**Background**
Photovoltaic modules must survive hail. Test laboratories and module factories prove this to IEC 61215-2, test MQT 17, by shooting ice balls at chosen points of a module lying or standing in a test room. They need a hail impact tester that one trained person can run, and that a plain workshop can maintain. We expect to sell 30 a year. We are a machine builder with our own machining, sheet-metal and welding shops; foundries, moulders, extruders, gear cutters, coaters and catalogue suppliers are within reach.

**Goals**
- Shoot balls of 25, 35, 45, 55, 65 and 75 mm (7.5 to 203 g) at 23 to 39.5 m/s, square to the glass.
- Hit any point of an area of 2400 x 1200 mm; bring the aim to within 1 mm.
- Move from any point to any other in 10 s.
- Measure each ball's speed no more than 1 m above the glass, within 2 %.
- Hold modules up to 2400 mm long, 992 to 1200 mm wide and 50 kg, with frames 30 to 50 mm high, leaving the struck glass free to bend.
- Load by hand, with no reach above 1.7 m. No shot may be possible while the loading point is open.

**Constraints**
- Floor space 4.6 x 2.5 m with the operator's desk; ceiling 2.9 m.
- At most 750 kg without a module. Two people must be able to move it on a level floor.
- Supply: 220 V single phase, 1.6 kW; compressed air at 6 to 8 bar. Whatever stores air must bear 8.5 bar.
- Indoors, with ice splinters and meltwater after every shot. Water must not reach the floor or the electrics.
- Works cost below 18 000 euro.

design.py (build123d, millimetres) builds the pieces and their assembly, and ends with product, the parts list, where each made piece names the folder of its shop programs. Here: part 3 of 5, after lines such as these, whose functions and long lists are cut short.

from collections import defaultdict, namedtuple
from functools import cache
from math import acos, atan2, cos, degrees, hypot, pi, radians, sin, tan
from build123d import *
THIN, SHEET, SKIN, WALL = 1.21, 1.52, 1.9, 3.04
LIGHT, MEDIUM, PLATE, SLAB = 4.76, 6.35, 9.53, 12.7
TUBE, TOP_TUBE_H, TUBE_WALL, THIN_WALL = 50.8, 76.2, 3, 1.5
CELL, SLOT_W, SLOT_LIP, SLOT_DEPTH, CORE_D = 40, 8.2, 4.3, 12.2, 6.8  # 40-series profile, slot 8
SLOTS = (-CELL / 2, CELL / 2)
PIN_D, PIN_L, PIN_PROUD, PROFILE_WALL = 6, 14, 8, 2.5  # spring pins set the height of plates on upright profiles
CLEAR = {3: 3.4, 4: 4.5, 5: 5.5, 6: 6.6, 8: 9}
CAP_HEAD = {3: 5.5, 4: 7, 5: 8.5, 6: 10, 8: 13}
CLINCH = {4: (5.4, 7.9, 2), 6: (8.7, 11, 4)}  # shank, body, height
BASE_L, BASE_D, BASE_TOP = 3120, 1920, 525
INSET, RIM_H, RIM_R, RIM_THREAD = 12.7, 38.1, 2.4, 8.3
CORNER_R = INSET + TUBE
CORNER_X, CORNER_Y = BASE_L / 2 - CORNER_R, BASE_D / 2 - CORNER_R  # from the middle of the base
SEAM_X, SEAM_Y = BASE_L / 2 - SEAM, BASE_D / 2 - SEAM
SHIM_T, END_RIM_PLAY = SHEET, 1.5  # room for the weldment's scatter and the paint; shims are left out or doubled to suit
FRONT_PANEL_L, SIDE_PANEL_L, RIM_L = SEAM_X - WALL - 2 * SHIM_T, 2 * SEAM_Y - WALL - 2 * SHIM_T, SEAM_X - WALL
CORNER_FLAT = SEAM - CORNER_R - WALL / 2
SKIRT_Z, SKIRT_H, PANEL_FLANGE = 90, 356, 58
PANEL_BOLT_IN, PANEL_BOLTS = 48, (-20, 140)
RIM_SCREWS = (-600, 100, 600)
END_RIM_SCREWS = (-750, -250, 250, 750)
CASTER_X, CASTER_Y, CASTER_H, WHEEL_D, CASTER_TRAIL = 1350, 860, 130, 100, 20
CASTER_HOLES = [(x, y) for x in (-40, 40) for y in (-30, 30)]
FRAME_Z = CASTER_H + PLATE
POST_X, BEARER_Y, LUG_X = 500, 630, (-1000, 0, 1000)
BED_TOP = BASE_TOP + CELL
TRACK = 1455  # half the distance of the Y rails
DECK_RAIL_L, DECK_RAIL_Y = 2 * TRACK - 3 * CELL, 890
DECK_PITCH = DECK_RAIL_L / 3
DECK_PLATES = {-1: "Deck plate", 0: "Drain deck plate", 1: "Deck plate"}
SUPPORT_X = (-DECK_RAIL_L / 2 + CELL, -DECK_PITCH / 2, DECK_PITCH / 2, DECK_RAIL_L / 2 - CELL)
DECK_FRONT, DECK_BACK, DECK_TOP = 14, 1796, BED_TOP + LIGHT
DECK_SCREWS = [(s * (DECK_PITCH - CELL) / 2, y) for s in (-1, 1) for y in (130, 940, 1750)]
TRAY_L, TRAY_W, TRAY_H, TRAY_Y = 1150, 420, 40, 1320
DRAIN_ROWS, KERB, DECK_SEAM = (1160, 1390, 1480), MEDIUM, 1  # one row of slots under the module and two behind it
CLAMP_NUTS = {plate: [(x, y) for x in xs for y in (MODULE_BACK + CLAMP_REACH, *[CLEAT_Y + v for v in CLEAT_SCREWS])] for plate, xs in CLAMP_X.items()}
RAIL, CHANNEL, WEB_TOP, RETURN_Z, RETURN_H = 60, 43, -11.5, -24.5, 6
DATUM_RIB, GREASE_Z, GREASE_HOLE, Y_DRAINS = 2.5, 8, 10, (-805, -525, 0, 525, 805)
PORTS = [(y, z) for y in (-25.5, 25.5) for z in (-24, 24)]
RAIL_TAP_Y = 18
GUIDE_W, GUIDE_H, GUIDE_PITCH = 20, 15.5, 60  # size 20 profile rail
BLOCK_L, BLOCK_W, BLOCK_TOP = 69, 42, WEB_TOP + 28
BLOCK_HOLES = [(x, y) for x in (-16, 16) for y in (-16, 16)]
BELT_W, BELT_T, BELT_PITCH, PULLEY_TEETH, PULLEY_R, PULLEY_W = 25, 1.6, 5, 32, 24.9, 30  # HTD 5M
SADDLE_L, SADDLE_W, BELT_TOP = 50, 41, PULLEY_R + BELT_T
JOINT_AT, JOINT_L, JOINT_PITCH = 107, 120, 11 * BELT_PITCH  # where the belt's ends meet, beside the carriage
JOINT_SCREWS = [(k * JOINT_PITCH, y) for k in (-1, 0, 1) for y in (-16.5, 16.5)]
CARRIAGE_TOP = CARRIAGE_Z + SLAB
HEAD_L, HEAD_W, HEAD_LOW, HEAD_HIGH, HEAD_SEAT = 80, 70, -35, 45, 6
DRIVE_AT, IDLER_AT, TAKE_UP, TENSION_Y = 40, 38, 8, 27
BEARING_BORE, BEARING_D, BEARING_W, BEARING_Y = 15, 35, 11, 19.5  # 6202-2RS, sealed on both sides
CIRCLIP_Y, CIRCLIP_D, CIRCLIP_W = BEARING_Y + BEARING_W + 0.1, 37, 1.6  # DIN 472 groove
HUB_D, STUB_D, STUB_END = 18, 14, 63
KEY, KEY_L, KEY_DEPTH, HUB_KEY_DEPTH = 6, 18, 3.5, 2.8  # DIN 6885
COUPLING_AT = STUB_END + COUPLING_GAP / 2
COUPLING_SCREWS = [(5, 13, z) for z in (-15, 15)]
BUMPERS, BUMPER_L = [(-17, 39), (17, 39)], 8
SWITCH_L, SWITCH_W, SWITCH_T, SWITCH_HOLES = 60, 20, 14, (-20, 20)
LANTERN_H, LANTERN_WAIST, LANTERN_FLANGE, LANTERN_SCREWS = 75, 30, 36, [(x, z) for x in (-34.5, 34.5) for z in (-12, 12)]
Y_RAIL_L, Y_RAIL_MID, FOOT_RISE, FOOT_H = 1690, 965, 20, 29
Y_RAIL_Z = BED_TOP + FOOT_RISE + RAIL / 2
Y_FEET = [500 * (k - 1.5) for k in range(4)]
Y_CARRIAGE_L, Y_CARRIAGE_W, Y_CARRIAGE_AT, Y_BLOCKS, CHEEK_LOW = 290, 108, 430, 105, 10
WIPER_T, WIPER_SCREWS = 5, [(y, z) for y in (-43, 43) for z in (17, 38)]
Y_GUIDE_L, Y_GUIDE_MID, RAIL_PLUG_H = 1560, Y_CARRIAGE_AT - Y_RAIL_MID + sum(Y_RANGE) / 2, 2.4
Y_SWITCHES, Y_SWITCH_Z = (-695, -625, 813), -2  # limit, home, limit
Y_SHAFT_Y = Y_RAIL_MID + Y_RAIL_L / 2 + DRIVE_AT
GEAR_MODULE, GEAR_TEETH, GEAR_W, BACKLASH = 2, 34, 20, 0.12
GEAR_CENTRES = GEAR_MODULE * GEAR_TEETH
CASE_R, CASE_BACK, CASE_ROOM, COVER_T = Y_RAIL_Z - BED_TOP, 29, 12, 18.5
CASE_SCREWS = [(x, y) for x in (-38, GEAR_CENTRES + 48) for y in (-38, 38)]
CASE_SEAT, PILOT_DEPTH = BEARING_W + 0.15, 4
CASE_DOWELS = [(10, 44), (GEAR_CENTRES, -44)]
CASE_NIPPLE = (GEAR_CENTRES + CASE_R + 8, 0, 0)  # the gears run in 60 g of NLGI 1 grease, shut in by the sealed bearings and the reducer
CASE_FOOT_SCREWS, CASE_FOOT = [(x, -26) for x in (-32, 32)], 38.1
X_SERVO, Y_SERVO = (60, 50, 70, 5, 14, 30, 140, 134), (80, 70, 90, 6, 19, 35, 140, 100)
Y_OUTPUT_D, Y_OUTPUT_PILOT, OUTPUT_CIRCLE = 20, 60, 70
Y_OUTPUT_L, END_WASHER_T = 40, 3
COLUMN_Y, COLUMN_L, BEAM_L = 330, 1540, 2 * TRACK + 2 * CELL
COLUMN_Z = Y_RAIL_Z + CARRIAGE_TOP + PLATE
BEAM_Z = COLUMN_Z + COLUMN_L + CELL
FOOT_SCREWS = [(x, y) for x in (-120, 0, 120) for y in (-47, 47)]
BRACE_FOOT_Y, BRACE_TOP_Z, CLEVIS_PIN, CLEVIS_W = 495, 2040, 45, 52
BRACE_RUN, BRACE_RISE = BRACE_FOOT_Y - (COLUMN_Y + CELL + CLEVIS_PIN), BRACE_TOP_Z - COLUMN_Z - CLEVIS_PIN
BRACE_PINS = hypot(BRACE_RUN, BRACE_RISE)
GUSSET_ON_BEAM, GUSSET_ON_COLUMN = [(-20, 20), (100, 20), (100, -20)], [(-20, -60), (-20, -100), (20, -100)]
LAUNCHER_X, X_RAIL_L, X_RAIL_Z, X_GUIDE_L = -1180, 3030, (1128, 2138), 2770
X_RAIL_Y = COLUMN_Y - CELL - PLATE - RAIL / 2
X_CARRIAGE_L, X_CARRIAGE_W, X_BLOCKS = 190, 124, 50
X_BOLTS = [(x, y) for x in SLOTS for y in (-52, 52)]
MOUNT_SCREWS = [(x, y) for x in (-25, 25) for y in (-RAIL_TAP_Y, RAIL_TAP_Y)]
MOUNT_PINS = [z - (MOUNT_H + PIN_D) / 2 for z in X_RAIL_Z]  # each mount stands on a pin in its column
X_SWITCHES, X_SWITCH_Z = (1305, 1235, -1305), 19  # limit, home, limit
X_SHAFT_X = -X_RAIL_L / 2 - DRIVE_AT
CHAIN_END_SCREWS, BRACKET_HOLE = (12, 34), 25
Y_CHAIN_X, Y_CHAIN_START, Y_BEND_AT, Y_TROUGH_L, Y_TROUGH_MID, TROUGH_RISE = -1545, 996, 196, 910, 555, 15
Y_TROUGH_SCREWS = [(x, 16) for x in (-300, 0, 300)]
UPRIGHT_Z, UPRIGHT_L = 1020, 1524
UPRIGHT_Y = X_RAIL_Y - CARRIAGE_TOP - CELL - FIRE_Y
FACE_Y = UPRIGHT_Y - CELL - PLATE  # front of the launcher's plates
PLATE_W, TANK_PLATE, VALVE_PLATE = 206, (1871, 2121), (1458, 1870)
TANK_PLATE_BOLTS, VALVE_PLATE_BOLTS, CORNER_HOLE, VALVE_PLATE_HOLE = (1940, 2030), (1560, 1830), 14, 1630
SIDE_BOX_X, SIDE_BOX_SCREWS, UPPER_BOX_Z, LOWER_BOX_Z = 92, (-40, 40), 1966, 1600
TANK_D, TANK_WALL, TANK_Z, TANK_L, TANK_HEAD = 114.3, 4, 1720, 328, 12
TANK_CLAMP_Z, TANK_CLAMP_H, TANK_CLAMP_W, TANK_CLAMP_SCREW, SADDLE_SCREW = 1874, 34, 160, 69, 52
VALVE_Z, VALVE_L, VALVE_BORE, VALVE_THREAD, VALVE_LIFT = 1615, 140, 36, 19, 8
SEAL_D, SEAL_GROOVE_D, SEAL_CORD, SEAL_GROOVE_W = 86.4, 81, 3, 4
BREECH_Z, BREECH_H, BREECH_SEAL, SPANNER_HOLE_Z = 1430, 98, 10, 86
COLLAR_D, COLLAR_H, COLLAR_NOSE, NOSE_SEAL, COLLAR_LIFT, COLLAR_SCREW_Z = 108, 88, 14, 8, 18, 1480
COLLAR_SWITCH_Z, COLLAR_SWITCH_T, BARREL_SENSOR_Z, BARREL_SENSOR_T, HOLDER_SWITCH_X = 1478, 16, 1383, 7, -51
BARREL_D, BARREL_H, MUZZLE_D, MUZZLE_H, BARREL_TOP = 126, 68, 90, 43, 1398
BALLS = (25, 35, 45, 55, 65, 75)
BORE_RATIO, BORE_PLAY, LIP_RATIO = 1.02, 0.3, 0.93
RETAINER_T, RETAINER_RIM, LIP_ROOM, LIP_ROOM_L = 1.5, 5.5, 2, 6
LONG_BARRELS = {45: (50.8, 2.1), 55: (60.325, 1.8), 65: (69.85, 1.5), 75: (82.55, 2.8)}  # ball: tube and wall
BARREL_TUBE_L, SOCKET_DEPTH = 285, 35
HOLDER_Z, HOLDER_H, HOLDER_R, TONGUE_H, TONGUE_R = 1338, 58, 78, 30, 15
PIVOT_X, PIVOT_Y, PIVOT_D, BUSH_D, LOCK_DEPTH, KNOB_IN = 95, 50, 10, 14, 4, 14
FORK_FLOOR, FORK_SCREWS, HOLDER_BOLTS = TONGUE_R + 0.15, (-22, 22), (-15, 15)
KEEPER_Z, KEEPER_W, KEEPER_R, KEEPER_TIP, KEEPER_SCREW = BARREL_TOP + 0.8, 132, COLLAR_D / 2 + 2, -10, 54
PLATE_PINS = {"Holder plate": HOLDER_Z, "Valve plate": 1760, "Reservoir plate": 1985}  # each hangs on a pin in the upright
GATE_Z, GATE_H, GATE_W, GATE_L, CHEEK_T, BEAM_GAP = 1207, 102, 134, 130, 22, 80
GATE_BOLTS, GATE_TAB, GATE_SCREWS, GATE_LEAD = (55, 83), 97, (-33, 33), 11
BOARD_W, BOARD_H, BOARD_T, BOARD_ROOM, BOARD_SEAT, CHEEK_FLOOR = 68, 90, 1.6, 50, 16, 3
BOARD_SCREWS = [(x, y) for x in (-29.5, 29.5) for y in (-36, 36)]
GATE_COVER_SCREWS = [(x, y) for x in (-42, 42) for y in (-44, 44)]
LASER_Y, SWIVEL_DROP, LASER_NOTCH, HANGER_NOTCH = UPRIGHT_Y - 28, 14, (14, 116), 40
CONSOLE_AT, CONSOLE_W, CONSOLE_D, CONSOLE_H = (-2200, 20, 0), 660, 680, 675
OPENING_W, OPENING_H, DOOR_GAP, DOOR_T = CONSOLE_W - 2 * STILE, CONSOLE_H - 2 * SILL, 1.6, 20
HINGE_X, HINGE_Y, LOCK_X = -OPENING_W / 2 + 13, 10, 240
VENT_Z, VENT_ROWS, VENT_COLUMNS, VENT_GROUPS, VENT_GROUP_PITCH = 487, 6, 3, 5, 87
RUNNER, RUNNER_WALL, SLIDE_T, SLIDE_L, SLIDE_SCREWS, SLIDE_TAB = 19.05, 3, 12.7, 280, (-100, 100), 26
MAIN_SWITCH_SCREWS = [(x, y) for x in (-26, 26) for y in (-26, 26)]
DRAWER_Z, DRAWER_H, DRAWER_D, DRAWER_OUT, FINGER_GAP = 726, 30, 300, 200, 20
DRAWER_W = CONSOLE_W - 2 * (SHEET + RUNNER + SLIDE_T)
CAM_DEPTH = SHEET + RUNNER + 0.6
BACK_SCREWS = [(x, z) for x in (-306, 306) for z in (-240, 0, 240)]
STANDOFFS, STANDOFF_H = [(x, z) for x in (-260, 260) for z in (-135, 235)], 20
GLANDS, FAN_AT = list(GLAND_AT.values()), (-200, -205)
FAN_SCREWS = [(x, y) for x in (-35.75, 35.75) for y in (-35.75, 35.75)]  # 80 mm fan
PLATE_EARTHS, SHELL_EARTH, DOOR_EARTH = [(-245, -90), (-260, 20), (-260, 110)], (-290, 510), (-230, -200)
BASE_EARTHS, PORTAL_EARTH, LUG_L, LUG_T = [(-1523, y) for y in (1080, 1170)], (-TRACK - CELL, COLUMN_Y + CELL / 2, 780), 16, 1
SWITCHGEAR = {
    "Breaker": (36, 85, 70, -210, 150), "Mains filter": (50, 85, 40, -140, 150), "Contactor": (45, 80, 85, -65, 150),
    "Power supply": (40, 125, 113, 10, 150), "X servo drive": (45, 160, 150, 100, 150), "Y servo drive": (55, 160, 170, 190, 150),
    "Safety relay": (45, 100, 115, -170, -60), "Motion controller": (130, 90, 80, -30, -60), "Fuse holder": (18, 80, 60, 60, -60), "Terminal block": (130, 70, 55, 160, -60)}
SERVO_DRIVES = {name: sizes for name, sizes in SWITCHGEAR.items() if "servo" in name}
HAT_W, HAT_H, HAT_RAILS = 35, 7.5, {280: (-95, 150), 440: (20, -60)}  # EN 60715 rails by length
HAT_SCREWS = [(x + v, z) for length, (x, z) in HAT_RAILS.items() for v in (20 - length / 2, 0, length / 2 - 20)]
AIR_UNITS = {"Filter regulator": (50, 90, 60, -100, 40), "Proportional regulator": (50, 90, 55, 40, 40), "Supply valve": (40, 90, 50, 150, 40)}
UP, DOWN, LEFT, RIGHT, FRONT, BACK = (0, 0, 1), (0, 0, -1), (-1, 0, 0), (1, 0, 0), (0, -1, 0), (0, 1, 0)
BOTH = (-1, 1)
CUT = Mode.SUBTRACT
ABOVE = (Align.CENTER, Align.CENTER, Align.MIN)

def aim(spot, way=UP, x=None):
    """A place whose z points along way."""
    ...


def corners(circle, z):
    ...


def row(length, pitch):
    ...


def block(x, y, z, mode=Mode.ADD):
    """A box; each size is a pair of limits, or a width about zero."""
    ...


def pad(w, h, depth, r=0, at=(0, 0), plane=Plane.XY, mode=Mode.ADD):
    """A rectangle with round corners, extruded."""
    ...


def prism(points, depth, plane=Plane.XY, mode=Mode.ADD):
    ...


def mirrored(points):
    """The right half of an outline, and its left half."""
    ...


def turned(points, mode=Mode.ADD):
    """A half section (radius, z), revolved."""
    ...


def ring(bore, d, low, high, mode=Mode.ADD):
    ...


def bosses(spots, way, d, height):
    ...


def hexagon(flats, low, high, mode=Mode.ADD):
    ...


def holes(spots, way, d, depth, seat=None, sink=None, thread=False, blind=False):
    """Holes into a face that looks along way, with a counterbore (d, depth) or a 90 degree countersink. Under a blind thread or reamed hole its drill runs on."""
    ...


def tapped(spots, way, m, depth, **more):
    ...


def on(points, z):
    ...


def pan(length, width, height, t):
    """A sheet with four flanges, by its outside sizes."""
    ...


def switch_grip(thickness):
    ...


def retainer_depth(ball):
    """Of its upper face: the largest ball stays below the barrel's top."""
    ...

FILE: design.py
def make_slide_inner():
    with BuildPart() as p:
        block(SLIDE_L, 14, (2, SLIDE_T))
        block((5 - SLIDE_L / 2 + DRAWER_OUT, SLIDE_L / 2 - 5), 22, (2, 8))  # ball cage
        tapped([(x, 0, SLIDE_T) for x in SLIDE_SCREWS], UP, 4, 9)
    return p.part


def make_drawer():
    with BuildPart() as p:
        pan(DRAWER_W, DRAWER_D, DRAWER_H, SHEET)
        for s in BOTH:
            holes([(s * DRAWER_W / 2, y + 12, DRAWER_H / 2) for y in SLIDE_SCREWS], (s, 0, 0), 5, SHEET)
    return p.part


def make_door():
    """Its face is z = 0; y points down."""
    height = OPENING_H - 2 * DOOR_GAP
    with BuildPart() as p:
        pan(OPENING_W - 2 * DOOR_GAP, height, DOOR_T, SHEET)
        with BuildSketch():
            with Locations((0, CONSOLE_H / 2 - VENT_Z)), GridLocations(VENT_GROUP_PITCH, 0, VENT_GROUPS, 1), GridLocations(27, 15, VENT_COLUMNS, VENT_ROWS):
                SlotOverall(23, 5)
        extrude(amount=SHEET, mode=CUT)
        holes([(LOCK_X, 0, SHEET)], UP, 19.2, SHEET)
        holes([(DOOR_EARTH[0], -DOOR_EARTH[1], SHEET)], UP, 5, SHEET)  # for a flush earth stud
        for s in BOTH:
            holes([(HINGE_X, s * height / 2, HINGE_Y)], (0, s, 0), 6.3, SHEET)
    return p.part


def make_door_pin():
    """A shoulder screw, from its shoulder."""
    with BuildPart() as p:
        turned([(0, -6), (2, -6), (2, 0), (3, 0), (3, 4), (5, 4), (5, 8), (0, 8)])
        hexagon(3, 5.5, 8, CUT)
    return p.part


def make_lock_body():
    with BuildPart() as p:
        turned([(6.05, -18), (9.5, -18), (9.5, 0), (15, 0), (13, 5), (6.05, 5)])
    return p.part


def make_lock_plug():
    with BuildPart() as p:
        turned([(0, -CAM_DEPTH), (8, -CAM_DEPTH), (8, -18.1), (6, -18.1), (6, 5.1), (8, 5.1), (8, 7), (0, 7)])
        block(2.5, 20, (7, 28))  # key
    return p.part


def make_lock_cam():
    with BuildPart() as p:
        pad(68, 16, -2.5, 6, (26, 0), Plane.XY.offset(-CAM_DEPTH))
    return p.part


def make_panel_nut(d):
    with BuildPart() as p:
        hexagon(d + 5, 0, 4)
        ring(0, d, 0, 4, CUT)
    return p.part


def ears(height):
    return [s * (height / 2 + 7) for s in BOTH]


def ear_screws(units):
    return [(x, z + v) for w, h, d, x, z in units.values() for v in ears(h)]


def make_console_back():  # its inside is z = SHEET
    with BuildPart() as p:
        with BuildSketch():
            RectangleRounded(CONSOLE_W - 16, OPENING_H + 40, 5)
            with Locations(FAN_AT), GridLocations(0, 9, 1, 7):
                SlotOverall(58, 5, mode=CUT)
        extrude(amount=SHEET)
        holes(on(BACK_SCREWS, SHEET), UP, 5.5, SHEET)
        holes([(FAN_AT[0] + x, FAN_AT[1] + y, SHEET) for x, y in FAN_SCREWS], UP, CLEAR[4], SHEET)
        holes(on(STANDOFFS, SHEET), UP, 7.1, SHEET)
        holes(on(GLANDS, SHEET), UP, 20.3, SHEET)
        holes(on(ear_screws(AIR_UNITS), SHEET), UP, CLINCH[4][0], SHEET)
    return p.part


def make_electrical_plate():
    with BuildPart() as p:
        pad(550, 400, WALL, 5, (0, 50))
        holes(on(STANDOFFS, WALL), UP, 6, WALL)
        holes(on(HAT_SCREWS + ear_screws(SERVO_DRIVES), WALL), UP, CLINCH[4][0], WALL)
        holes(on(PLATE_EARTHS, WALL), UP, 5, WALL)
    return p.part


def eared_case(w, h, d):
    pad(w, h, d, 2)
    pad(16, h + 28, 3, 3)
    holes([(0, y, 3) for y in ears(h)], UP, CLEAR[4], 3)


def make_mounting_rail(length):
    right = [(13.5, 0), (13.5, HAT_H - 1), (HAT_W / 2, HAT_H - 1), (HAT_W / 2, HAT_H), (12.5, HAT_H), (12.5, 1)]
    with BuildPart() as p:
        prism(mirrored(right), length, Plane.YZ.offset(-length / 2))
        holes([(x, 0, 1) for x in row(length, length / 2 - 20)], UP, CLEAR[4], 1)
    return p.part


def make_switchgear(name):
    """A panel device with a row of terminals at each end."""
    w, h, d = SWITCHGEAR[name][:3]
    with BuildPart() as p:
        if name in SERVO_DRIVES:
            eared_case(w, h, d)
        else:  # its sprung foot hooks behind the rail's lips
            pad(w, h, d - 4, 2, plane=Plane.XY.offset(4))
            block(w, HAT_W - 1.4, (4, HAT_H), CUT)
            block(w, HAT_W, (HAT_H - 1, HAT_H), CUT)
        holes([(x, s * (h / 2 - 6), d) for x in row(w + 18, 10) for s in BOTH], UP, 5, 4)
    return p.part


def make_filter_regulator():
    w, h, d = AIR_UNITS["Filter regulator"][:3]
    with BuildPart() as p:
        eared_case(w, h, d)
        bosses([(0, 0, d)], UP, 42, 20)  # gauge
    return p.part


def make_proportional_regulator():
    with BuildPart() as p:
        eared_case(*AIR_UNITS["Proportional regulator"][:3])
    return p.part


def make_supply_valve():
    with BuildPart() as p:
        eared_case(*AIR_UNITS["Supply valve"][:3])
    return p.part


def make_fan():
    with BuildPart() as p:
        pad(80, 80, 25, 4)
        ring(32, 76, 0, 25, CUT)
        with PolarLocations(27, 7):
            with Locations(Location((0, 0, 12.5), (40, 0, 0))):
                Box(25, 18, 1.2)
        tapped(on(FAN_SCREWS, 0), DOWN, 4, 14)
    return p.part


def make_gland():
    with BuildPart() as p:
        hexagon(24, 0, 5)
        turned([(0, -9), (10, -9), (10, 5), (11.5, 5), (11.5, 24, 4), (0, 24)])
        ring(0, 10.4, -9, 24, CUT)
    return p.part


def make_computer():
    with BuildPart() as p:
        pad(160, 300, 350, 6)
        for z in (290, 320):
            block(146, (-150, -148), (z, z + 22), CUT)
    return p.part


def make_monitor():
    with BuildPart() as p:
        with BuildSketch():
            Ellipse(135, 90)
        extrude(amount=12)
        pad(44, 26, 190, 8, (0, 12))
        pad(522, 298, 22, 5, (0, 222), Plane.XZ.offset(18))
        pad(360, 200, 20, 20, (0, 215), Plane.XZ.offset(-2))
        pad(494, 266, 3, 0, (0, 225), Plane.XZ.offset(37), CUT)
    return p.part


def make_monitor_screen():
    with BuildPart() as p:
        pad(491, 263, 1, 0, (0, 225), Plane.XZ.offset(37))
    return p.part


def make_keyboard():
    with BuildPart() as p:
        prism([(-75, 0), (75, 0), (75, 26, 4), (-75, 15, 4)], 456, Plane.YZ.offset(-228))
        with BuildSketch(Plane((0, 0, 20), RIGHT, (0, -11, 150))):
            for x, columns in ((-74, 15), (104, 3), (178, 4)):
                with Locations((x, 0)), GridLocations(19, 20, columns, 6):
                    Rectangle(15, 15)
        extrude(amount=8)
    return p.part


def make_mouse():
    with BuildPart() as p:
        for z, width, length in ((0, 31, 54), (14, 33, 57), (29, 26, 44), (38, 10, 18)):
            with BuildSketch(Plane.XY.offset(z)):
                Ellipse(width, length)
        loft()
    return p.part


def make_mouse_pad():
    with BuildPart() as p:
        pad(225, 210, 3, 10)
    return p.part


def make_stop_button():
    with BuildPart() as p:
        turned([(0, -45), (10, -45), (10, -14), (11, -14), (11, 0), (15, 0), (15, 10), (11, 12), (11, 17), (20, 17), (20, 30, 6), (0, 32)])
    return p.part


def make_reset_button():
    with BuildPart() as p:
        turned([(0, -45), (10, -45), (10, -14), (11, -14), (11, 0), (15, 0), (14, 10), (11, 10), (11, 9), (0, 9)])
    return p.part


def make_main_switch():
    with BuildPart() as p:
        pad(66, 66, 3, 5)
        turned([(0, -58), (24, -58), (24, 0), (22, 0), (22, 14), (0, 14)])
        pad(12, 46, 32, 4)  # handle
        holes([(6, 12, 23)], RIGHT, 8, 12)  # for a padlock
        holes(on(MAIN_SWITCH_SCREWS, 3), UP, CLEAR[4], 3)
    return p.part


def make_grommet(hole, wall, lip):
    r = hole / 2
    with BuildPart() as p:
        turned([(r - 2, -wall - lip), (r + 2, -wall - lip), (r + 2, -wall), (r, -wall), (r, 0), (r + 3, 0), (r + 2, lip), (r - 2, lip)])
    return p.part


def make_earth_lug():
    with BuildPart() as p:
        pad(13, 9.5, LUG_T, 4, (1.5, 0))
        bosses([(6, 0, 2.5)], RIGHT, 5, LUG_L - 6)
        holes([(0, 0, LUG_T)], UP, 5.3, LUG_T)
    return p.part


def make_mains_plug():
    with BuildPart() as p:
        pad(36, 45, 26, 6)
        for x in (-9, 0, 9):
            block((x - 0.8, x + 0.8), (22, 42), (10, 16))
    return p.part


# ---------------------------------------------------------------- standard parts

def shank(m, length):
    return [(0, -length), (0.38 * m, -length), (m / 2, 0.12 * m - length)]


@cache
def make_cap_screw(m, length):
    r = CAP_HEAD[m] / 2
    with BuildPart() as p:
        turned([*shank(m, length), (m / 2, 0), (r, 0), (r, 0.9 * m), (r - 0.08 * m, m), (0, m)])
        hexagon({3: 2.5, 4: 3, 5: 4, 6: 5, 8: 6}[m], 0.45 * m, m, CUT)
    return p.part


@cache
def make_button_screw(m, length):
    r = {3: 5.7, 4: 7.6, 5: 9.5, 6: 10.5, 8: 14}[m] / 2
    with BuildPart() as p:
        turned([*shank(m, length), (m / 2, 0), (r, 0), (r, 0.1 * m), (0.8 * r, 0.35 * m), (0.45 * r, 0.55 * m), (0, 0.55 * m)])
        hexagon({3: 2, 4: 2.5, 5: 3, 6: 4, 8: 5}[m], 0.22 * m, m, CUT)
    return p.part


@cache
def make_countersunk_screw(m, length):
    with BuildPart() as p:
        turned([*shank(m, length), (m / 2, -0.62 * m), (1.12 * m, 0), (0, 0)])
        hexagon({5: 3, 8: 5}[m], -0.44 * m, 0, CUT)
    return p.part


def make_set_screw(m, length):
    with BuildPart() as p:
        turned([*shank(m, length), (m / 2, 0), (0, 0)])
        hexagon(m / 2, -0.8 * m, 0, CUT)
    return p.part


def make_nut(m, flats, height, collar=0):
    with BuildPart() as p:
        hexagon(flats, 0, height)
        if collar:
            ring(0, flats - 1.5, height, height + collar)
        ring(0, m, 0, height + collar, CUT)
    return p.part


def make_washer(bore, d, t):
    with BuildPart() as p:
        ring(bore, d, 0, t)
    return p.part


def make_slot_nut(m):
    """From the face of the profile; x runs along the slot. Its sprung ball bears on the slot's floor, so that it stays where it is put."""
    with BuildPart() as p:
        prism(mirrored([(5.5, -11), (8, -8), (8, -SLOT_LIP), (3.95, -SLOT_LIP), (3.95, -2.5)]), 20, Plane.YZ.offset(-10))
        tapped([(0, 0, 0)], UP, m, SLOT_DEPTH)
        with Locations((7, 0, -SLOT_DEPTH)):  # the ball's crown is drawn as a cone
            Cone(0.5, 1.8, SLOT_DEPTH - 11, align=ABOVE)
    return p.part


def make_clinch_nut(m):
    shank_d, d, height = CLINCH[m]
    with BuildPart() as p:
        turned([(m / 2, -0.9), (shank_d / 2, -0.9), (shank_d / 2, 0), (d / 2, 0), (d / 2, height), (m / 2, height)])
    return p.part


def make_clinch_stud(m, length):
    with BuildPart() as p:
        turned([*[(r, -z) for r, z in shank(m, length)], (m / 2, 0), (0, 0)])
    return p.part


def make_dowel(d, length):
    with BuildPart() as p:
        turned([(0, 0), (d / 2 - 0.5, 0), (d / 2, 0.5), (d / 2, length - 0.5), (d / 2 - 0.5, length), (0, length)])
    return p.part


def make_spring_pin():
    """From the face that it stands in."""
    r, low = PIN_D / 2, PIN_PROUD - PIN_L
    with BuildPart() as p:
        turned([(r - 1.2, low), (r - 0.4, low), (r, low + 1.2), (r, PIN_PROUD - 1.2), (r - 0.4, PIN_PROUD), (r - 1.2, PIN_PROUD)])
    return p.part


def make_key():
    with BuildPart() as p:
        with BuildSketch():
            SlotOverall(KEY_L, KEY)
        extrude(amount=KEY)
    return p.part


def make_bearing_inner():
    """With its row of balls as a rib."""
    with BuildPart() as p:
        ring(BEARING_BORE, 20.6, 0, BEARING_W)
        ring(BEARING_BORE, 21.4, 1.5, BEARING_W - 1.5)
    return p.part


def make_bearing_outer():
    with BuildPart() as p:
        ring(20.7, BEARING_D, 0, BEARING_W)
        ring(0, 21.44, 1.48, BEARING_W - 1.48, CUT)
    return p.part


def make_circlip():
    with BuildPart() as p:
        ring(30.5, CIRCLIP_D, 0, 1.5)
        block((0, 20), 8, 4, CUT)
    return p.part


def make_o_ring(bore):
    with BuildPart() as p:
        Torus((bore + SEAL_CORD) / 2, SEAL_CORD / 2)
    return p.part


# ---------------------------------------------------------------- where each copy goes, and in what order

places, bodies, joins = defaultdict(list), defaultdict(list), []
HERE, UPRIGHT = Location(), Rot(0, -90, 0)


def join(how, firsts, seconds):
    """Pairs two lists of copies; a single copy stands for all."""
    firsts, seconds = ([v] if isinstance(v, str) else v for v in (firsts, seconds))
    joins.extend([firsts[k % len(firsts)], seconds[k % len(seconds)], how] for k in range(max(len(firsts), len(seconds))))


def point(frame, *spot):
    return [round(v, 3) for v in (frame * Pos(*spot)).position]


def heading(frame, way):
    return [round(v, 5) + 0.0 for v in (frame * Pos(*way)).position - frame.position]


class Bench:
    """A sub-assembly: its own coordinates, the body that it moves with, and its steps."""

    def __init__(self, frame=HERE, body="base", steps=None):
        self.frame, self.body, self.steps = frame, body, [] if steps is None else steps

    def at(self, place, body=None):
        """The same sub-assembly, in other coordinates."""
        return Bench(self.frame * place, body or self.body, self.steps)

    def aside(self, place=HERE, body=None):
        return Bench(self.frame * place, body or self.body)

    def copy(self, piece, place=HERE, body=None):
        places[piece].append(self.frame * place)
        bodies[body or self.body].append(name := f"{piece}-{len(places[piece])}")
        return name

    def step(self, names, way=UP, travel=150, path=None):
        self.steps.append({"put": names, "path": [heading(self.frame, move) for move in path]} if path else {"put": names, "from": heading(self.frame, way), "travel": travel})
        return names

    def put(self, piece, *spots, way=UP, travel=150, body=None):
        return self.step([self.copy(piece, place, body) for place in spots or [HERE]], way, travel)

    def drive(self, piece, spots, way=UP, travel=None, body=None):
        """Screws, nuts and the like, each along its own axis."""
        return self.put(piece, *[aim(s, way) for s in spots], way=way, travel=travel or int(piece.rpartition("x")[2]) + 10, body=body)

    def take(self, other, way=UP, travel=300, path=None):
        first = next(step["put"][0] for step in other.steps if "put" in step)
        name = f"{first[1:]} +" if first[0] == "@" else f"{first.replace('-', ' ')} group"
        self.steps.append({"group": name, "steps": other.steps})
        self.step(["@" + name], way, travel, path)

    def profile(self, piece, place, way=UP, travel=200):
        """A slotted profile; its nuts are slid in beforehand."""
        bar = self.aside(place)
        bar.put(piece)
        self.take(bar, way, travel)
        return bar

    def bolt(self, piece, spots, way, grip, bar, inward=None):
        """Screws through a thickness of grip into slot nuts of a profile; those under the deck come up inside the frame."""
        if len(bar.steps) == 1:
            bar.step([], RIGHT, BASE_L)
        for s in spots:
            face = point(bar.frame.inverse() * self.frame, *(Vector(s) - Vector(way) * grip))
            nut = "Slot nut " + piece.split()[-1].partition("x")[0]
            bar.steps[1]["put"].append(bar.copy(nut, aim(face, heading(bar.frame.inverse() * self.frame, way), RIGHT)))
        if inward:
            return self.step([self.copy(piece, aim(s, way)) for s in spots], path=[(0, 0, -80), inward, (0, 0, -400)])
        return self.drive(piece, spots, way, 480 if way == DOWN else None)

    def clinch(self, m, spots, way, sheet):
        join("press", self.drive(f"Clinch nut M{m}", spots, way, 15), sheet)

    def bearing(self, spot, way, inner, outer):
        """A 6202 from its inner face outward; inner and outer are (seat, body)."""
        rings = self.step([self.copy(f"Bearing {name} ring", aim(spot, way), seat[1]) for name, seat in (("inner", inner), ("outer", outer))], way, 70)
        for name, seat in zip(rings, (inner, outer)):
            if seat[0]:
                join("press", name, seat[0])


MIDDLE, TURNS = Pos(0, BASE_D / 2, 0), (HERE, Rot(0, 0, 180))
LONG_SIDES = [turn * Pos(0, -BASE_D / 2, 0) for turn in TURNS]
SHORT_SIDES = [turn * Rot(0, 0, -90) * Pos(0, -BASE_L / 2, 0) for turn in TURNS]
# place, long side, short side
CORNERS = [(Pos(a * CORNER_X, b * CORNER_Y, 0) * Rot(0, 0, turn), b > 0, a > 0) for a, b, turn in ((-1, -1, 180), (1, -1, 270), (1, 1, 0), (-1, 1, 90))]

def weld_frame(machine):
    b, low, top = machine.at(MIDDLE), FRAME_Z + TUBE / 2, BASE_TOP - TOP_TUBE_H / 2
    inner, post_z = CORNER_R + TUBE / 2, (BASE_TOP + FRAME_Z + TUBE) / 2
    front = b.put("Long bottom tube", LONG_SIDES[0] * Pos(0, inner, low))
    cross = b.put("Cross tube", *[Pos(s * POST_X, 0, low) * Rot(0, 0, 90) for s in BOTH])
    longs = front + b.put("Long bottom tube", LONG_SIDES[1] * Pos(0, inner, low))
    corner_posts = b.put("Corner post", *[c * Pos(-TUBE / 2, -TUBE / 2, (BASE_TOP + FRAME_Z) / 2) * UPRIGHT for c, i, j in CORNERS])
    shorts = b.put("Cross tube", *[side * Pos(0, inner, low) for side in SHORT_SIDES], way=DOWN, travel=100)
    posts = b.put("Post", *[side * Pos(s * POST_X, inner, post_z) * UPRIGHT for s in BOTH for side in LONG_SIDES])
    end_posts = b.put("Post", *[side * Pos(0, inner, post_z) * UPRIGHT for side in SHORT_SIDES])
    props = b.put("Post", *[Pos(s * POST_X, t * (BEARER_Y + TUBE / 2), post_z) * UPRIGHT for t in BOTH for s in BOTH])
    long_tops = b.put("Long top tube", *[side * Pos(0, INSET + TUBE / 2, top) for side in LONG_SIDES])
    short_tops = b.put("Short top tube", *[side * Pos(0, INSET + TUBE / 2, top) for side in SHORT_SIDES])
    bearers = b.put("Bearer", *[turn * Pos(0, -BEARER_Y, BASE_TOP) * Rot(0, 180, 0) for turn in TURNS])
    bands = b.put("Band corner", *[c * Pos(0, 0, BASE_TOP - TOP_TUBE_H) for c, i, j in CORNERS])
    join("weld", b.put("Corner cap", *[c * Pos(0, 0, BASE_TOP - WALL) for c, i, j in CORNERS]), bands)
    for pair in ((cross, longs), (cross, longs[::-1]), (posts, longs), (posts, long_tops), (end_posts, shorts), (end_posts, short_tops), (props, cross),
                 (props, sorted(bearers * 2)), (bearers, short_tops), (bearers, short_tops[::-1])):
        join("weld", *pair)
    for post, band, (c, i, j) in zip(corner_posts, bands, CORNERS):
        join("weld", post, [longs[i], shorts[j], long_tops[i], short_tops[j]])
        join("weld", band, [long_tops[i], short_tops[j]])
    join("weld", b.put("Deck lug", *[side * Pos(x, CORNER_R, BASE_TOP - PLATE) for x in LUG_X for side in LONG_SIDES]), long_tops)
    for side, seams, tubes in zip(LONG_SIDES + SHORT_SIDES, [(-SEAM_X, 0, SEAM_X)] * 2 + [(-SEAM_Y, SEAM_Y)] * 2, zip(longs + shorts, long_tops + short_tops)):
        for piece, xs in (("Panel web", seams), ("Panel stay", [(u + v) / 2 for u, v in zip(seams, seams[1:])])):
            for web in b.at(side).put(piece, *[aim((x, 0, SKIRT_Z + SKIRT_H / 2), RIGHT) for x in xs], way=FRONT):
                join("weld", web, tubes)
    spots = [(Y_CHAIN_X + y, Y_TROUGH_MID - x) for x, y in Y_TROUGH_SCREWS] + BASE_EARTHS
    join("weld", machine.put("Frame boss", *[Pos(*spot, BASE_TOP) for spot in spots]), short_tops[0])
    for k, (s, t) in enumerate(((-1, -1), (1, -1), (1, 1), (-1, 1))):
        caster = b.at(Pos(s * CASTER_X, t * CASTER_Y, 0) * Rot(0, 0, 0 if k else 90))
        join("weld", caster.put("Caster plate", Pos(0, 0, CASTER_H), way=DOWN, travel=60), longs[t > 0])
        yield caster


def dress_base(machine, casters):
    b, skirt, rim_z = machine.at(MIDDLE), SKIRT_Z + SKIRT_H / 2, BASE_TOP - RIM_H / 2
    for caster in casters:
        caster.step([caster.copy("Caster fork"), caster.copy("Caster wheel", aim((0, CASTER_TRAIL, WHEEL_D / 2), RIGHT))], DOWN)
        caster.drive("Thread lock screw M8x12", on(CASTER_HOLES, CASTER_H - 4), DOWN)
    for c, i, j in CORNERS:
        corner = b.aside(c * Pos(0, 0, skirt))
        panel = corner.put("Corner panel")
        join("weld", corner.put("Corner ledge", Pos(0, 0, SKIRT_H / 2 - SKIN)), panel)
        corner.clinch(6, [(CORNER_R - PANEL_BOLT_IN, SKIN - CORNER_FLAT, z) for z in PANEL_BOLTS], BACK, panel)
        corner.clinch(6, [(SKIN - CORNER_FLAT, CORNER_R - PANEL_BOLT_IN, z) for z in PANEL_BOLTS], RIGHT, panel)
        b.at(c).take(corner, (0.707, 0.707, 0))
    for side in LONG_SIDES + SHORT_SIDES:
        wall, long = b.at(side), side in LONG_SIDES
        kind, middles, seam = ("Front", (-SEAM_X / 2, SEAM_X / 2), SEAM_X) if long else ("Side", (0,), SEAM_Y)
        for x in middles:
            panel = wall.aside(aim((x, 0, skirt), BACK))
            join("weld", panel.put(f"{kind} panel"), panel.put(f"{kind} stiffener", *[Pos(0, s * (SKIRT_H - INSET) / 2, SKIN + INSET / 2) for s in BOTH]))
            wall.take(panel, FRONT)
        reach = ((FRONT_PANEL_L if long else SIDE_PANEL_L) + SHIM_T) / 2
        wall.put("Panel shim", *[aim((x + s * reach, 0, skirt), RIGHT) for x in middles for s in BOTH], way=FRONT)
        flanges = WALL / 2 + SHIM_T + SKIN
        for s in BOTH:
            wall.drive("Cap screw M6x16", [(s * (seam - flanges), PANEL_BOLT_IN, skirt + z) for z in PANEL_BOLTS], (-s, 0, 0))
        if long:
            wall.drive("Cap screw M6x20", [(flanges, PANEL_BOLT_IN, skirt + z) for z in PANEL_BOLTS], RIGHT)
            wall.drive("Nut M6", [(-flanges, PANEL_BOLT_IN, skirt + z) for z in PANEL_BOLTS], LEFT, 30)
        wall.put("Rim" if long else "End rim", *[Pos(x, INSET / 2, rim_z) for x in middles], way=FRONT)
        wall.drive("Cap screw M5x10", [(x + v, INSET + TUBE_WALL, rim_z) for x in middles for v in (RIM_SCREWS if long else END_RIM_SCREWS)], BACK, 80)
    tray = machine.aside(Pos(0, TRAY_Y, FRAME_Z + TUBE))
    join("weld", tray.put("Drip tray"), tray.put("Drain", way=DOWN))
    machine.take(tray, UP, 500)
    join("rests", "Drip tray-1", ["Cross tube-1", "Cross tube-2"])


def lay_deck(machine):
    b, z, under = machine.at(MIDDLE), BASE_TOP + CELL / 2, BASE_TOP - MEDIUM
    beds = [b.profile("Bed", Pos(s * TRACK, 0, z) * Rot(0, 0, 90)) for s in BOTH]
    rails = [b.profile("Deck rail", Pos(0, s * DECK_RAIL_Y, z)) for s in BOTH]
    bars = [b.profile("Support bar", Pos(x, 0, z) * Rot(0, 0, 90)) for x in SUPPORT_X]
    for s, bed, rail in zip(BOTH, beds, rails):
        b.bolt("Cap screw M8x16", [(s * (TRACK - k * CELL), t * (BEARER_Y - 30), under) for k in (0, 1) for t in BOTH], DOWN, MEDIUM, bed, (-200 * s, 0, 0))
        b.bolt("Cap screw M8x20", [(x, s * (DECK_RAIL_Y - CELL / 2), BASE_TOP - PLATE) for x in LUG_X], DOWN, PLATE, rail, (0, -120 * s, 0))
    for x, bar in zip(SUPPORT_X, bars):
        b.bolt("Cap screw M8x16", [(x - CELL / 2 * (1 if x > 0 else -1), t * (BEARER_Y - 30), under) for t in BOTH], DOWN, MEDIUM, bar)
    for k, piece in DECK_PLATES.items():
        plate = machine.aside(Pos(k * DECK_PITCH, 0, BED_TOP))
        plate.clinch(6, on(CLAMP_NUTS[piece], 0), DOWN, plate.put(piece))
        machine.take(plate)
        for s, bar in zip(BOTH, bars[k + 1:]):
            machine.bolt("Countersunk screw M5x16", [(k * DECK_PITCH + x, y, DECK_TOP) for x, y in DECK_SCREWS if x * s > 0], UP, LIGHT, bar)
    outer, z = ["Deck plate-1", "Deck plate-2"], DECK_TOP + KERB / 2
    for s, plate in zip(BOTH, outer):
        machine.steps.append({"put": [bead := machine.copy("Seam sealant", Pos(s * DECK_PITCH / 2, 0, BED_TOP))], "in_place": "poured"})
        join("glue", bead, [plate, "Drain deck plate-1"])
    for bar in machine.put("Long kerb", Pos(0, DECK_FRONT + KERB / 2, z), Pos(0, DECK_BACK - KERB / 2, z)):  # with the same sealant
        join("glue", bar, [*outer, "Drain deck plate-1"])
    join("glue", machine.put("Short kerb", *[Pos(s * (DECK_RAIL_L - DECK_SEAM - KERB) / 2, (DECK_FRONT + DECK_BACK) / 2, z) * Rot(0, 0, 90) for s in BOTH]), outer)
    for k, (s, turn) in enumerate(zip(BOTH, TURNS), 1):
        for chute in machine.put("Drain chute", *[Pos(s * TRACK, Y_RAIL_MID + y, BED_TOP) * turn for y in Y_DRAINS]):  # with the same sealant
            join("glue", chute, [f"Bed-{k}", f"Short kerb-{k}"])
    return beds, rails[1]


def keyed_shaft(bench, piece, place, body):
    shaft = bench.aside(place, body)
    name = shaft.put(piece)[0]
    shaft.put("Key", aim((HUB_D / 2 - KEY_DEPTH, 0, 0), RIGHT, UP), way=RIGHT, travel=20)
    return shaft, name


def rail_unit(unit, axis, name, moving, length, guide_l, guide_mid, carriage_at, spacing, side, shaft_piece):
    """A belt axis: profile, guide, drive head, idler head, belt and carriage."""
    blocks, turning, idling = [carriage_at + s * spacing for s in BOTH], f"{axis} shaft", f"{name} idler"
    unit.put(f"{axis} rail profile")
    guide = unit.put(f"{axis} guide rail", Pos(guide_mid, 0, WEB_TOP))
    unit.drive("Cap screw M5x16", [(guide_mid + x, 0, WEB_TOP + 7) for x in row(guide_l, GUIDE_PITCH)], travel=70)
    if axis == "Y":
        join("press", unit.drive("Rail plug", [(guide_mid + x, 0, WEB_TOP + GUIDE_H) for x in row(guide_l, GUIDE_PITCH)], travel=50), guide)
    unit.put("Guide block", *[Pos(x, 0, WEB_TOP) * turn for x, turn in zip(blocks, TURNS)], way=RIGHT if carriage_at > 0 else LEFT, travel=600, body=moving)
    unit.put("Belt saddle", Pos(blocks[0], 0, BLOCK_TOP), body=moving)
    unit.put("Block spacer", Pos(blocks[1], 0, BLOCK_TOP), body=moving)

    head = unit.aside(Pos(length / 2, 0, 0))
    housing = head.put("Drive housing")
    across = aim((DRIVE_AT, 0, 0), (0, side, 0))
    head.put("Drive pulley", across, way=LEFT, body=turning)
    shaft, shaft_name = keyed_shaft(head, shaft_piece, across, turning)
    head.take(shaft, (0, side, 0), 150)
    for s in BOTH:
        head.bearing((DRIVE_AT, s * BEARING_Y, 0), (0, s, 0), (shaft_name, turning), (None, None))
        join("snap", head.drive("Circlip", [(DRIVE_AT, s * CIRCLIP_Y, 0)], (0, s, 0), 50), housing)
    head.drive("Thread lock set screw M5x10", [(DRIVE_AT - HUB_D / 2 - 10, 0, 0)], LEFT, 60, turning)

    tail = unit.aside(Rot(0, 0, 180) * Pos(length / 2, 0, 0))
    tail.put("Idler housing")
    idler = tail.aside(aim((IDLER_AT, 0, 0), BACK))
    wheel = idler.put("Idler pulley", body=idling)[0]
    for s in BOTH:
        idler.bearing((0, 0, s * (PULLEY_W / 2 - BEARING_W)), (0, 0, s), (None, None), (wheel, idling))
        idler.drive("Idler spacer", [(0, 0, s * PULLEY_W / 2)], (0, 0, s), 30)
    tail.take(idler, LEFT, 120)
    tail.put("Idler axle", aim((IDLER_AT, 0, 0), BACK), way=BACK)
    tail.drive("Thread lock screw M6x45", [(HEAD_L - HEAD_SEAT, s * TENSION_Y, 0) for s in BOTH], RIGHT)

    for end, turn in zip((head, tail), TURNS):
        end.drive("Bumper", [(0, y, z) for y, z in BUMPERS], LEFT, 30)
        unit.at(turn).take(end, RIGHT, 100)
        unit.at(turn).drive("Cap screw M5x90", [(length / 2 + HEAD_L - HEAD_SEAT, y, z) for y, z in PORTS], RIGHT)
    unit.put(f"{axis} carriage", Pos(carriage_at, 0, 0), body=moving)
    unit.drive("Thread lock screw M5x30", [(v + x, y, CARRIAGE_TOP - HEAD_SEAT) for v in blocks for x, y in BLOCK_HOLES], body=moving)
    unit.steps.append({"put": [unit.copy(f"{axis} belt")], "in_place": "threaded"})
    ends = unit.at(Pos(blocks[0] - JOINT_AT, 0, BELT_TOP), moving)
    ends.put("Belt clamp", Pos(0, 0, (CARRIAGE_TOP - BELT_TOP) / 2), travel=60)
    ends.drive("Cap screw M4x30", on(JOINT_SCREWS, CARRIAGE_TOP - BELT_TOP))
    return shaft_name


def fit_coupling(bench, piece, place, way):
    name = bench.put(piece, place, way=way, travel=80)[0]
    bench.at(place).drive("Cap screw M5x16", COUPLING_SCREWS, RIGHT, 45)
    return name


def link(bench, piece, span):
    """A link shaft along z from one drive shaft's middle to the next, with its couplings."""
    shaft = bench.put(piece, Pos(0, 0, span / 2))
    hubs = [fit_coupling(bench, "Link coupling", aim((0, 0, COUPLING_AT)), DOWN), fit_coupling(bench, "Link coupling", aim((0, 0, span - COUPLING_AT), DOWN), UP)]
    join("clamp", hubs, shaft)
    return hubs


def fit_reducer(bench, axis, output_body, turn=HERE):
    bench.step([bench.copy(f"{axis} reducer"), bench.copy(f"{axis} reducer output", turn, output_body), bench.copy(f"{axis} reducer input", HERE, f"{axis} rotor")], DOWN, 100)


def fit_motor(reducer, axis, frame, pilot, circle, screw, shaft, shaft_l, length, reducer_l):
    motor = reducer.at(Pos(0, 0, -reducer_l))
    motor.step([motor.copy(f"{axis} motor"), motor.copy(f"{axis} motor rotor", HERE, f"{axis} rotor")], DOWN, 80)
    motor.drive(f"Cap screw M{screw}x20", corners(circle, -8), DOWN)
    motor.drive("Cap screw M4x12", [(4, shaft / 2 + 4.5, 16)], RIGHT, 70, f"{axis} rotor")
    join("clamp", f"{axis} reducer input-1", f"{axis} motor rotor-1")


def y_drive(box):
    box.put("Gear case")
    box.drive("Grease nipple", [CASE_NIPPLE], RIGHT, 30)
    join("press", box.put("Dowel 5x20", *[Pos(x, y, CASE_ROOM - 9) for x, y in CASE_DOWELS]), "Gear case-1")
    shaft, name = keyed_shaft(box, "Gear shaft", HERE, "Y shaft")
    join("press", shaft.put("Shaft gear"), name)
    for s in BOTH:
        shaft.bearing((0, 0, s * CASE_ROOM), (0, 0, s), (name, "Y shaft"), (None, "base"))
    box.take(shaft)
    cover = box.aside(Pos(0, 0, CASE_ROOM))
    cover.put("Gear cover")
    reducer, mesh = cover.at(aim((GEAR_CENTRES, 0, COVER_T), DOWN, FRONT)), Rot(0, 0, 90 + 180 / GEAR_TEETH)
    fit_reducer(reducer, "Y", "Y gear", mesh)
    reducer.drive("Cap screw M6x20", corners(OUTPUT_CIRCLE, COVER_T - 6.5))
    gear = reducer.at(aim((0, 0, COVER_T + CASE_ROOM)) * mesh, "Y gear")
    reducer.put("Gear spacer", Pos(0, 0, PILOT_DEPTH), body="Y gear")
    gear.put("Key", aim((Y_OUTPUT_D / 2 - KEY_DEPTH, 0, 0), RIGHT, UP), way=RIGHT)
    gear.put("Motor gear")
    gear.put("Shaft end washer", Pos(0, 0, GEAR_W / 2))
    gear.drive("Thread lock screw M6x16", [(0, 0, GEAR_W / 2 + END_WASHER_T)])
    fit_motor(reducer, "Y", *Y_SERVO)
    box.take(cover)
    box.drive("Cap screw M5x20", on(CASE_SCREWS, CASE_ROOM + COVER_T - HEAD_SEAT), travel=300)
    box.put("Gear case foot", aim((0, -CASE_R, -CASE_BACK), BACK), way=DOWN)
    box.drive("Cap screw M6x16", on(CASE_FOOT_SCREWS, -CASE_BACK - MEDIUM), DOWN)


def build_y_axis(machine, beds, rear_rail):
    at, units, shafts = Y_CARRIAGE_AT - Y_RAIL_MID, [], []
    for s, name in zip(BOTH, ("left", "right")):
        unit = machine.aside(aim((s * TRACK, Y_RAIL_MID, Y_RAIL_Z), UP, BACK))
        shafts.append(rail_unit(unit, "Y", name, "portal", Y_RAIL_L, Y_GUIDE_L, Y_GUIDE_MID, at, Y_BLOCKS, s, "Drive shaft"))
        for turn in TURNS:
            end = unit.at(Pos(at, 0, 0) * turn * aim((Y_CARRIAGE_L / 2, 0, 0), RIGHT), "portal")
            end.put("Wiper", way=BACK, travel=60)
            end.drive("Button screw M4x12", on(WIPER_SCREWS, WIPER_T))
        unit.put("Rail foot", *[Pos(x, 0, -RAIL / 2 - FOOT_RISE) for x in Y_FEET], way=DOWN)
        unit.drive("Cap screw M5x20", [(x, t * RAIL_TAP_Y, -RAIL / 2 - 10) for x in Y_FEET for t in BOTH], DOWN)
        units.append(unit)
    links = [machine.aside(aim((x, Y_SHAFT_Y, Y_RAIL_Z), RIGHT, UP), "Y shaft") for x in (-TRACK, 0)]
    join("clamp", [hub for bench in links for hub in link(bench, "Y link shaft", TRACK)], [shafts[0], "Gear shaft-1", "Gear shaft-1", shafts[1]])
    box = machine.aside(aim((0, Y_SHAFT_Y, Y_RAIL_Z), RIGHT))
    y_drive(box)
    machine.take(box)
    machine.bolt("Cap screw M8x16", [(-CASE_BACK - 24, Y_SHAFT_Y + y, BED_TOP + MEDIUM) for y in SLOTS], UP, MEDIUM, rear_rail)
    for s, bench, unit, bed in zip(BOTH, links, units, beds):
        for part in (bench, unit):
            machine.take(part, path=[(s * 30, 0, 0), (0, 0, 200)])
        machine.at(unit.frame).bolt("Cap screw M8x40", [(x, t * CELL, FOOT_H - FOOT_RISE - RAIL / 2) for x in Y_FEET for t in BOTH], UP, FOOT_H, bed)
    fit_switches(machine.at(units[0].frame), [aim((x, RAIL / 2, Y_SWITCH_Z), BACK) for x in Y_SWITCHES])


def fit_switches(bench, spots, piece="Proximity switch", thickness=SWITCH_T, screw="Cap screw M4x16"):
    for place in spots:
        bench.at(place).put(piece, travel=60)
        bench.at(place).drive(screw, [(x, 0, switch_grip(thickness)) for x in SWITCH_HOLES])


def fit_pins(bench, spots, profile):
    join("press", bench.drive("Spring pin", spots, FRONT, 30), profile)


def build_portal(portal):
    columns = []
    for s in BOTH:
        foot = aim((s * TRACK, Y_CARRIAGE_AT, COLUMN_Z - PLATE), UP, BACK)
        leg = portal.aside()
        columns.append(leg.profile("Column", Pos(s * TRACK, COLUMN_Y, COLUMN_Z + COLUMN_L / 2) * UPRIGHT))
        leg.put("Portal foot", foot, way=DOWN)
        leg.drive("Countersunk screw M8x30", [(s * TRACK + x, COLUMN_Y + y, COLUMN_Z - PLATE) for x in SLOTS for y in SLOTS], DOWN)
        fit_pins(leg, [(s * TRACK, COLUMN_Y - CELL, z) for z in MOUNT_PINS], f"Column-{len(columns)}")
        portal.take(leg)
        portal.at(foot).drive("Cap screw M6x20", on(FOOT_SCREWS, PLATE))
    beam = portal.profile("Top beam", Pos(0, COLUMN_Y, BEAM_Z))
    for s, column in zip(BOTH, columns):
        back, x = COLUMN_Y + CELL, s * (TRACK - CELL / 2)
        portal.put("Corner plate", aim((s * TRACK, back + MEDIUM / 2, BEAM_Z), (0, s, 0), (-s, 0, 0)), way=BACK)
        for spots, bar in ((GUSSET_ON_BEAM, beam), (GUSSET_ON_COLUMN, column)):
            portal.bolt("Cap screw M8x16", [(s * (TRACK - u), back + MEDIUM, BEAM_Z + v) for u, v in spots], BACK, MEDIUM, bar)
        pins = [(BRACE_FOOT_Y, COLUMN_Z + CLEVIS_PIN), (back + CLEVIS_PIN, BRACE_TOP_Z)]
        portal.put("Clevis", Pos(x, BRACE_FOOT_Y, COLUMN_Z))
        portal.drive("Cap screw M8x30", [(x, BRACE_FOOT_Y, COLUMN_Z + PLATE)], travel=90)
        portal.put("Clevis", aim((x, back, BRACE_TOP_Z), BACK), way=BACK)
        portal.bolt("Cap screw M8x20", [(x, back + PLATE, BRACE_TOP_Z)], BACK, PLATE, column)
        portal.put("Brace", aim((x, *pins[0]), RIGHT, (0, -BRACE_RUN, BRACE_RISE)) * Pos(BRACE_PINS / 2, 0, 0), way=BACK)
        portal.drive("Cap screw M8x65", [(x + s * CLEVIS_W / 2, y, z) for y, z in pins], (s, 0, 0))
        portal.drive("Lock nut M8", [(x - s * CLEVIS_W / 2, y, z) for y, z in pins], (-s, 0, 0), 40)
    return columns, beam


def build_x_axis(portal, columns):
    shafts = []
    for z, name, shaft_piece in zip(X_RAIL_Z, ("lower", "upper"), ("Through shaft", "Drive shaft")):
        unit = portal.aside(aim((0, X_RAIL_Y, z), FRONT, LEFT))
        shafts.append(rail_unit(unit, "X", name, "launcher", X_RAIL_L, X_GUIDE_L, 0, -LAUNCHER_X, X_BLOCKS, 1, shaft_piece))
        unit.put("Rail mount", *[Pos(s * TRACK, 0, -RAIL / 2 - PLATE) for s in BOTH], way=DOWN)
        unit.drive("Countersunk screw M5x20", [(s * TRACK + x, y, -RAIL / 2 - PLATE) for s in BOTH for x, y in MOUNT_SCREWS], DOWN)
        if name == "lower":
            drive = unit.at(aim((X_RAIL_L / 2 + DRIVE_AT, HEAD_W / 2, 0), BACK))
            hub = fit_coupling(drive.at(HERE, "X shaft"), "Reducer coupling", aim((0, 0, COUPLING_AT - HEAD_W / 2), UP, FRONT), UP)
            drive.put("Lantern")
            drive.drive("Cap screw M4x16", on(LANTERN_SCREWS, 8), travel=100)
            reducer = drive.at(aim((0, 0, LANTERN_H), DOWN, BACK))
            fit_reducer(reducer, "X", "X shaft")
            reducer.drive("Cap screw M5x16", corners(OUTPUT_CIRCLE, -8), DOWN)
            fit_motor(reducer, "X", *X_SERVO)
            join("clamp", hub, [shafts[0], "X reducer output-1"])
            portal.take(unit, FRONT, 500)
            riser = portal.aside(aim((X_SHAFT_X, X_RAIL_Y, z), UP, FRONT), "X shaft")
            hubs = link(riser, "X link shaft", X_RAIL_Z[1] - z)
            portal.take(riser, UP, 100)
        else:
            fit_switches(unit, [aim((x, -RAIL / 2, X_SWITCH_Z), FRONT) for x in X_SWITCHES])
            portal.take(unit, path=[(0, 0, 30), (0, -400, 0)])
        for s, column in zip(BOTH, columns):
            portal.bolt("Cap screw M8x20", [(s * TRACK + x, COLUMN_Y - CELL - PLATE, z + v) for x, v in X_BOLTS], FRONT, PLATE, column)
    join("clamp", hubs, shafts)


def plate_at(z):
    return aim((0, FACE_Y + PLATE, z), FRONT)


def build_gate(launcher, upright):
    gate = launcher.at(plate_at(GATE_Z))
    gate.put("Gate plate")
    gate.bolt("Countersunk screw M8x20", [(x, y, PLATE) for x in SLOTS for y in GATE_BOLTS], UP, PLATE, upright)
    screws = [(s * (GATE_W - CHEEK_T) / 2, y) for s in BOTH for y in GATE_SCREWS]
    for s, board in zip(BOTH, ("Emitter board", "Receiver board")):
        cheek = launcher.aside(aim((s * (GATE_W / 2 - CHEEK_T), 0, GATE_Z), (s, 0, 0)))
        cheek.put("Gate cheek")
        cheek.put(board, aim((0, 0, BOARD_SEAT + BOARD_T), DOWN))
        cheek.drive("Button screw M3x8", on(BOARD_SCREWS, BOARD_SEAT + BOARD_T))
        cheek.put("Gate cover", Pos(0, 0, CHEEK_T))
        cheek.drive("Button screw M3x8", on(GATE_COVER_SCREWS, CHEEK_T + SHEET))
        launcher.take(cheek, FRONT)
    gate.drive("Cap screw M5x20", on(screws, 0), DOWN)
    gate.put("Gate front", Pos(0, 0, PLATE + GATE_L))
    gate.drive("Button screw M5x12", on(screws, PLATE + GATE_L + WALL))


def build_holder(launcher, upright):
    plate, forks = launcher.at(plate_at(HOLDER_Z)), launcher.at(Pos(0, PIVOT_Y, HOLDER_Z))
    plate.put("Holder plate")
    plate.bolt("Countersunk screw M8x20", [(x, y, PLATE) for x in SLOTS for y in HOLDER_BOLTS], UP, PLATE, upright)
    fit_switches(launcher, [aim((0, FACE_Y, BARREL_SENSOR_Z), FRONT)], "Barrel sensor", BARREL_SENSOR_T, "Cap screw M4x10")
    plate.drive("Holder switch", [(HOLDER_SWITCH_X, 0, PLATE + 1)], DOWN, 60)
    plate.drive("Holder switch nut", [(HOLDER_SWITCH_X, 0, 0)], DOWN, 60)
    forks.put("Hinge fork", Pos(PIVOT_X, 0, 0), way=FRONT)
    forks.put("Latch fork", Pos(-PIVOT_X, 0, 0), way=FRONT)
    plate.drive("Thread lock screw M6x20", [(s * PIVOT_X, y, 0) for s in BOTH for y in FORK_SCREWS], DOWN)
    holder = launcher.aside(HERE, "holder")
    join("press", holder.put("Barrel holder", Pos(0, 0, HOLDER_Z)), holder.put("Pivot bush", Pos(PIVOT_X, PIVOT_Y, HOLDER_Z)))
    launcher.take(holder, FRONT)
    join("press", forks.put("Pivot pin", Pos(PIVOT_X, 0, -27.5), travel=80), "Hinge fork-1")
    forks.step([forks.copy("Lock knob", Pos(KNOB_IN - PIVOT_X, 0, LOCK_DEPTH - TONGUE_H / 2), "lock knob")], path=[(0, 0, -20), (-100, 0, 0)])
    join("rests", set_barrel(launcher.at(HERE, "holder"), BALLS[0], Pos(0, 0, BARREL_TOP)), "Barrel holder-1")
    lift = BALLS[0] / 2 * sin(acos(LIP_RATIO))
    launcher.put("Ice ball", Pos(0, 0, BARREL_TOP - retainer_depth(BALLS[0]) + lift), body="ice ball")
    launcher.put("Barrel keeper", Pos(0, 0, KEEPER_Z), way=FRONT)
    launcher.drive("Cap screw M5x20", [(s * KEEPER_SCREW, FACE_Y + PLATE, KEEPER_Z + PLATE / 2) for s in BOTH], BACK)


def set_barrel(bench, ball, place, way=UP, travel=200):
    barrel = bench.aside(place)
    name = barrel.put(f"Barrel {ball}")
    if ball in LONG_BARRELS:
        join("glue", barrel.put(f"Barrel tube {ball}", Pos(0, 0, SOCKET_DEPTH - BARREL_H - MUZZLE_H), way=DOWN), name)  # epoxy
    join("snap", barrel.put(f"Ball retainer {ball}", Pos(0, 0, -retainer_depth(ball) - RETAINER_T)), name)  # folded in, it springs into its groove
    bench.take(barrel, way, travel)
    return name


def build_launcher(launcher):
    upright = launcher.profile("Upright", Pos(0, UPRIGHT_Y, UPRIGHT_Z + UPRIGHT_L / 2) * UPRIGHT, FRONT)
    launcher.bolt("Thread lock screw M8x22", [(x, UPRIGHT_Y + CELL + SLAB, z + v) for z in X_RAIL_Z for x, v in X_BOLTS], BACK, SLAB, upright)
    for way, z, fittings in ((UP, UPRIGHT_Z + UPRIGHT_L, {"Air tee": (-28, 0)}), (DOWN, UPRIGHT_Z - MEDIUM, {"Silencer": (-28, 0), "Aiming laser": (0, LASER_Y - UPRIGHT_Y)})):
        cap, face = launcher.at(Pos(0, UPRIGHT_Y, z)), MEDIUM * (way == UP)
        cap.put("Upright cap", way=way)
        cap.drive("Button screw M8x25", [(x, y, face) for x in SLOTS for y in SLOTS], way)
        for piece, spot in fittings.items():
            cap.drive(piece, [(*spot, face)], way, 40)
    fit_pins(launcher, [(0, UPRIGHT_Y - CELL, z) for z in PLATE_PINS.values()], "Upright-1")
    build_gate(launcher, upright)
    build_holder(launcher, upright)
    for piece, span, bolts, box_z, boxes in (("Valve plate", VALVE_PLATE, VALVE_PLATE_BOLTS, LOWER_BOX_Z, ("Dump valve", "Launcher junction box")),
                                             ("Reservoir plate", TANK_PLATE, TANK_PLATE_BOLTS, UPPER_BOX_Z, ("Relief valve", "Pressure transducer"))):
        face = launcher.at(plate_at(0))
        face.put(piece, Pos(0, span[0], 0))
        face.bolt("Thread lock screw M8x20", [(x, z, PLATE) for x in SLOTS for z in bolts], UP, PLATE, upright)
        for s, box in zip(BOTH, boxes):
            face.put(box, Pos(s * SIDE_BOX_X, box_z, 0), way=DOWN)
        face.drive("Cap screw M4x16", [(s * SIDE_BOX_X, box_z + z, PLATE) for s in BOTH for z in SIDE_BOX_SCREWS])
    fit_switches(launcher, [aim((0, FACE_Y, COLLAR_SWITCH_Z), FRONT)], "Collar switch", COLLAR_SWITCH_T)

    stack, clamp_z = launcher.aside(), TANK_CLAMP_Z + TANK_CLAMP_H / 2
    tube = stack.put("Reservoir tube", Pos(0, 0, TANK_Z))
    join("weld", stack.put("Reservoir top", Pos(0, 0, TANK_Z + TANK_L)) + stack.put("Reservoir bottom", aim((0, 0, TANK_Z), DOWN), way=DOWN), tube)  # TIG, all round
    stack.put("Reservoir fitting", Pos(0, 0, TANK_Z + TANK_L + TANK_HEAD))
    # both joints are drawn tight on the bench; the reservoir is then turned in its clamp until the coil faces forward
    stack.put("Bonded seal", Pos(0, 0, VALVE_Z + VALVE_L / 2), way=DOWN)
    bonnet = aim((0, -38, VALVE_Z), FRONT)
    stack.step([stack.copy("Valve body", Pos(0, 0, VALVE_Z)), stack.copy("Valve bonnet", bonnet), stack.copy("Valve coil", bonnet),
                stack.copy("Valve poppet", bonnet, "poppet"), stack.copy("Valve spring", bonnet * Pos(0, 0, 36))], DOWN)
    stack.drive("Bonded seal", [(0, 0, VALVE_Z - VALVE_L / 2)], DOWN, 60)
    stack.put("Breech", Pos(0, 0, BREECH_Z), way=DOWN)
    stack.put("Collar seal", Pos(0, 0, BREECH_Z + BREECH_SEAL), way=DOWN)
    stack.put("Loading collar", Pos(0, 0, BARREL_TOP) * TURNS[1], way=DOWN, body="collar")
    stack.put("Collar seal", Pos(0, 0, BARREL_TOP - NOSE_SEAL), way=DOWN, body="collar")
    stack.drive("Thread lock set screw M5x12", [(0, -COLLAR_D / 2 + 1, COLLAR_SCREW_Z)], FRONT, body="collar")
    stack.put("Reservoir saddle", Pos(0, 0, TANK_CLAMP_Z), way=BACK)
    join("clamp", stack.put("Reservoir clamp", Pos(0, 0, TANK_CLAMP_Z), way=FRONT), tube)
    stack.drive("Thread lock screw M8x50", [(s * TANK_CLAMP_SCREW, -34, clamp_z) for s in BOTH], FRONT)
    launcher.take(stack, path=[(0, 0, 20), (0, -300, 0)])
    launcher.drive("Thread lock screw M8x25", [(s * SADDLE_SCREW, FACE_Y + PLATE, clamp_z) for s in BOTH], BACK)
    return upright


def chain_end(bench, place):
    bench.at(place).put("Chain end", travel=60)
    bench.at(place).drive("Button screw M4x8", [(x, 0, 3) for x in CHAIN_END_SCREWS], travel=50)


def earth_lug(bench):
    bench.put("Earth lock washer", travel=30)
    bench.put("Earth lug", Pos(0, 0, LUG_T), travel=30)
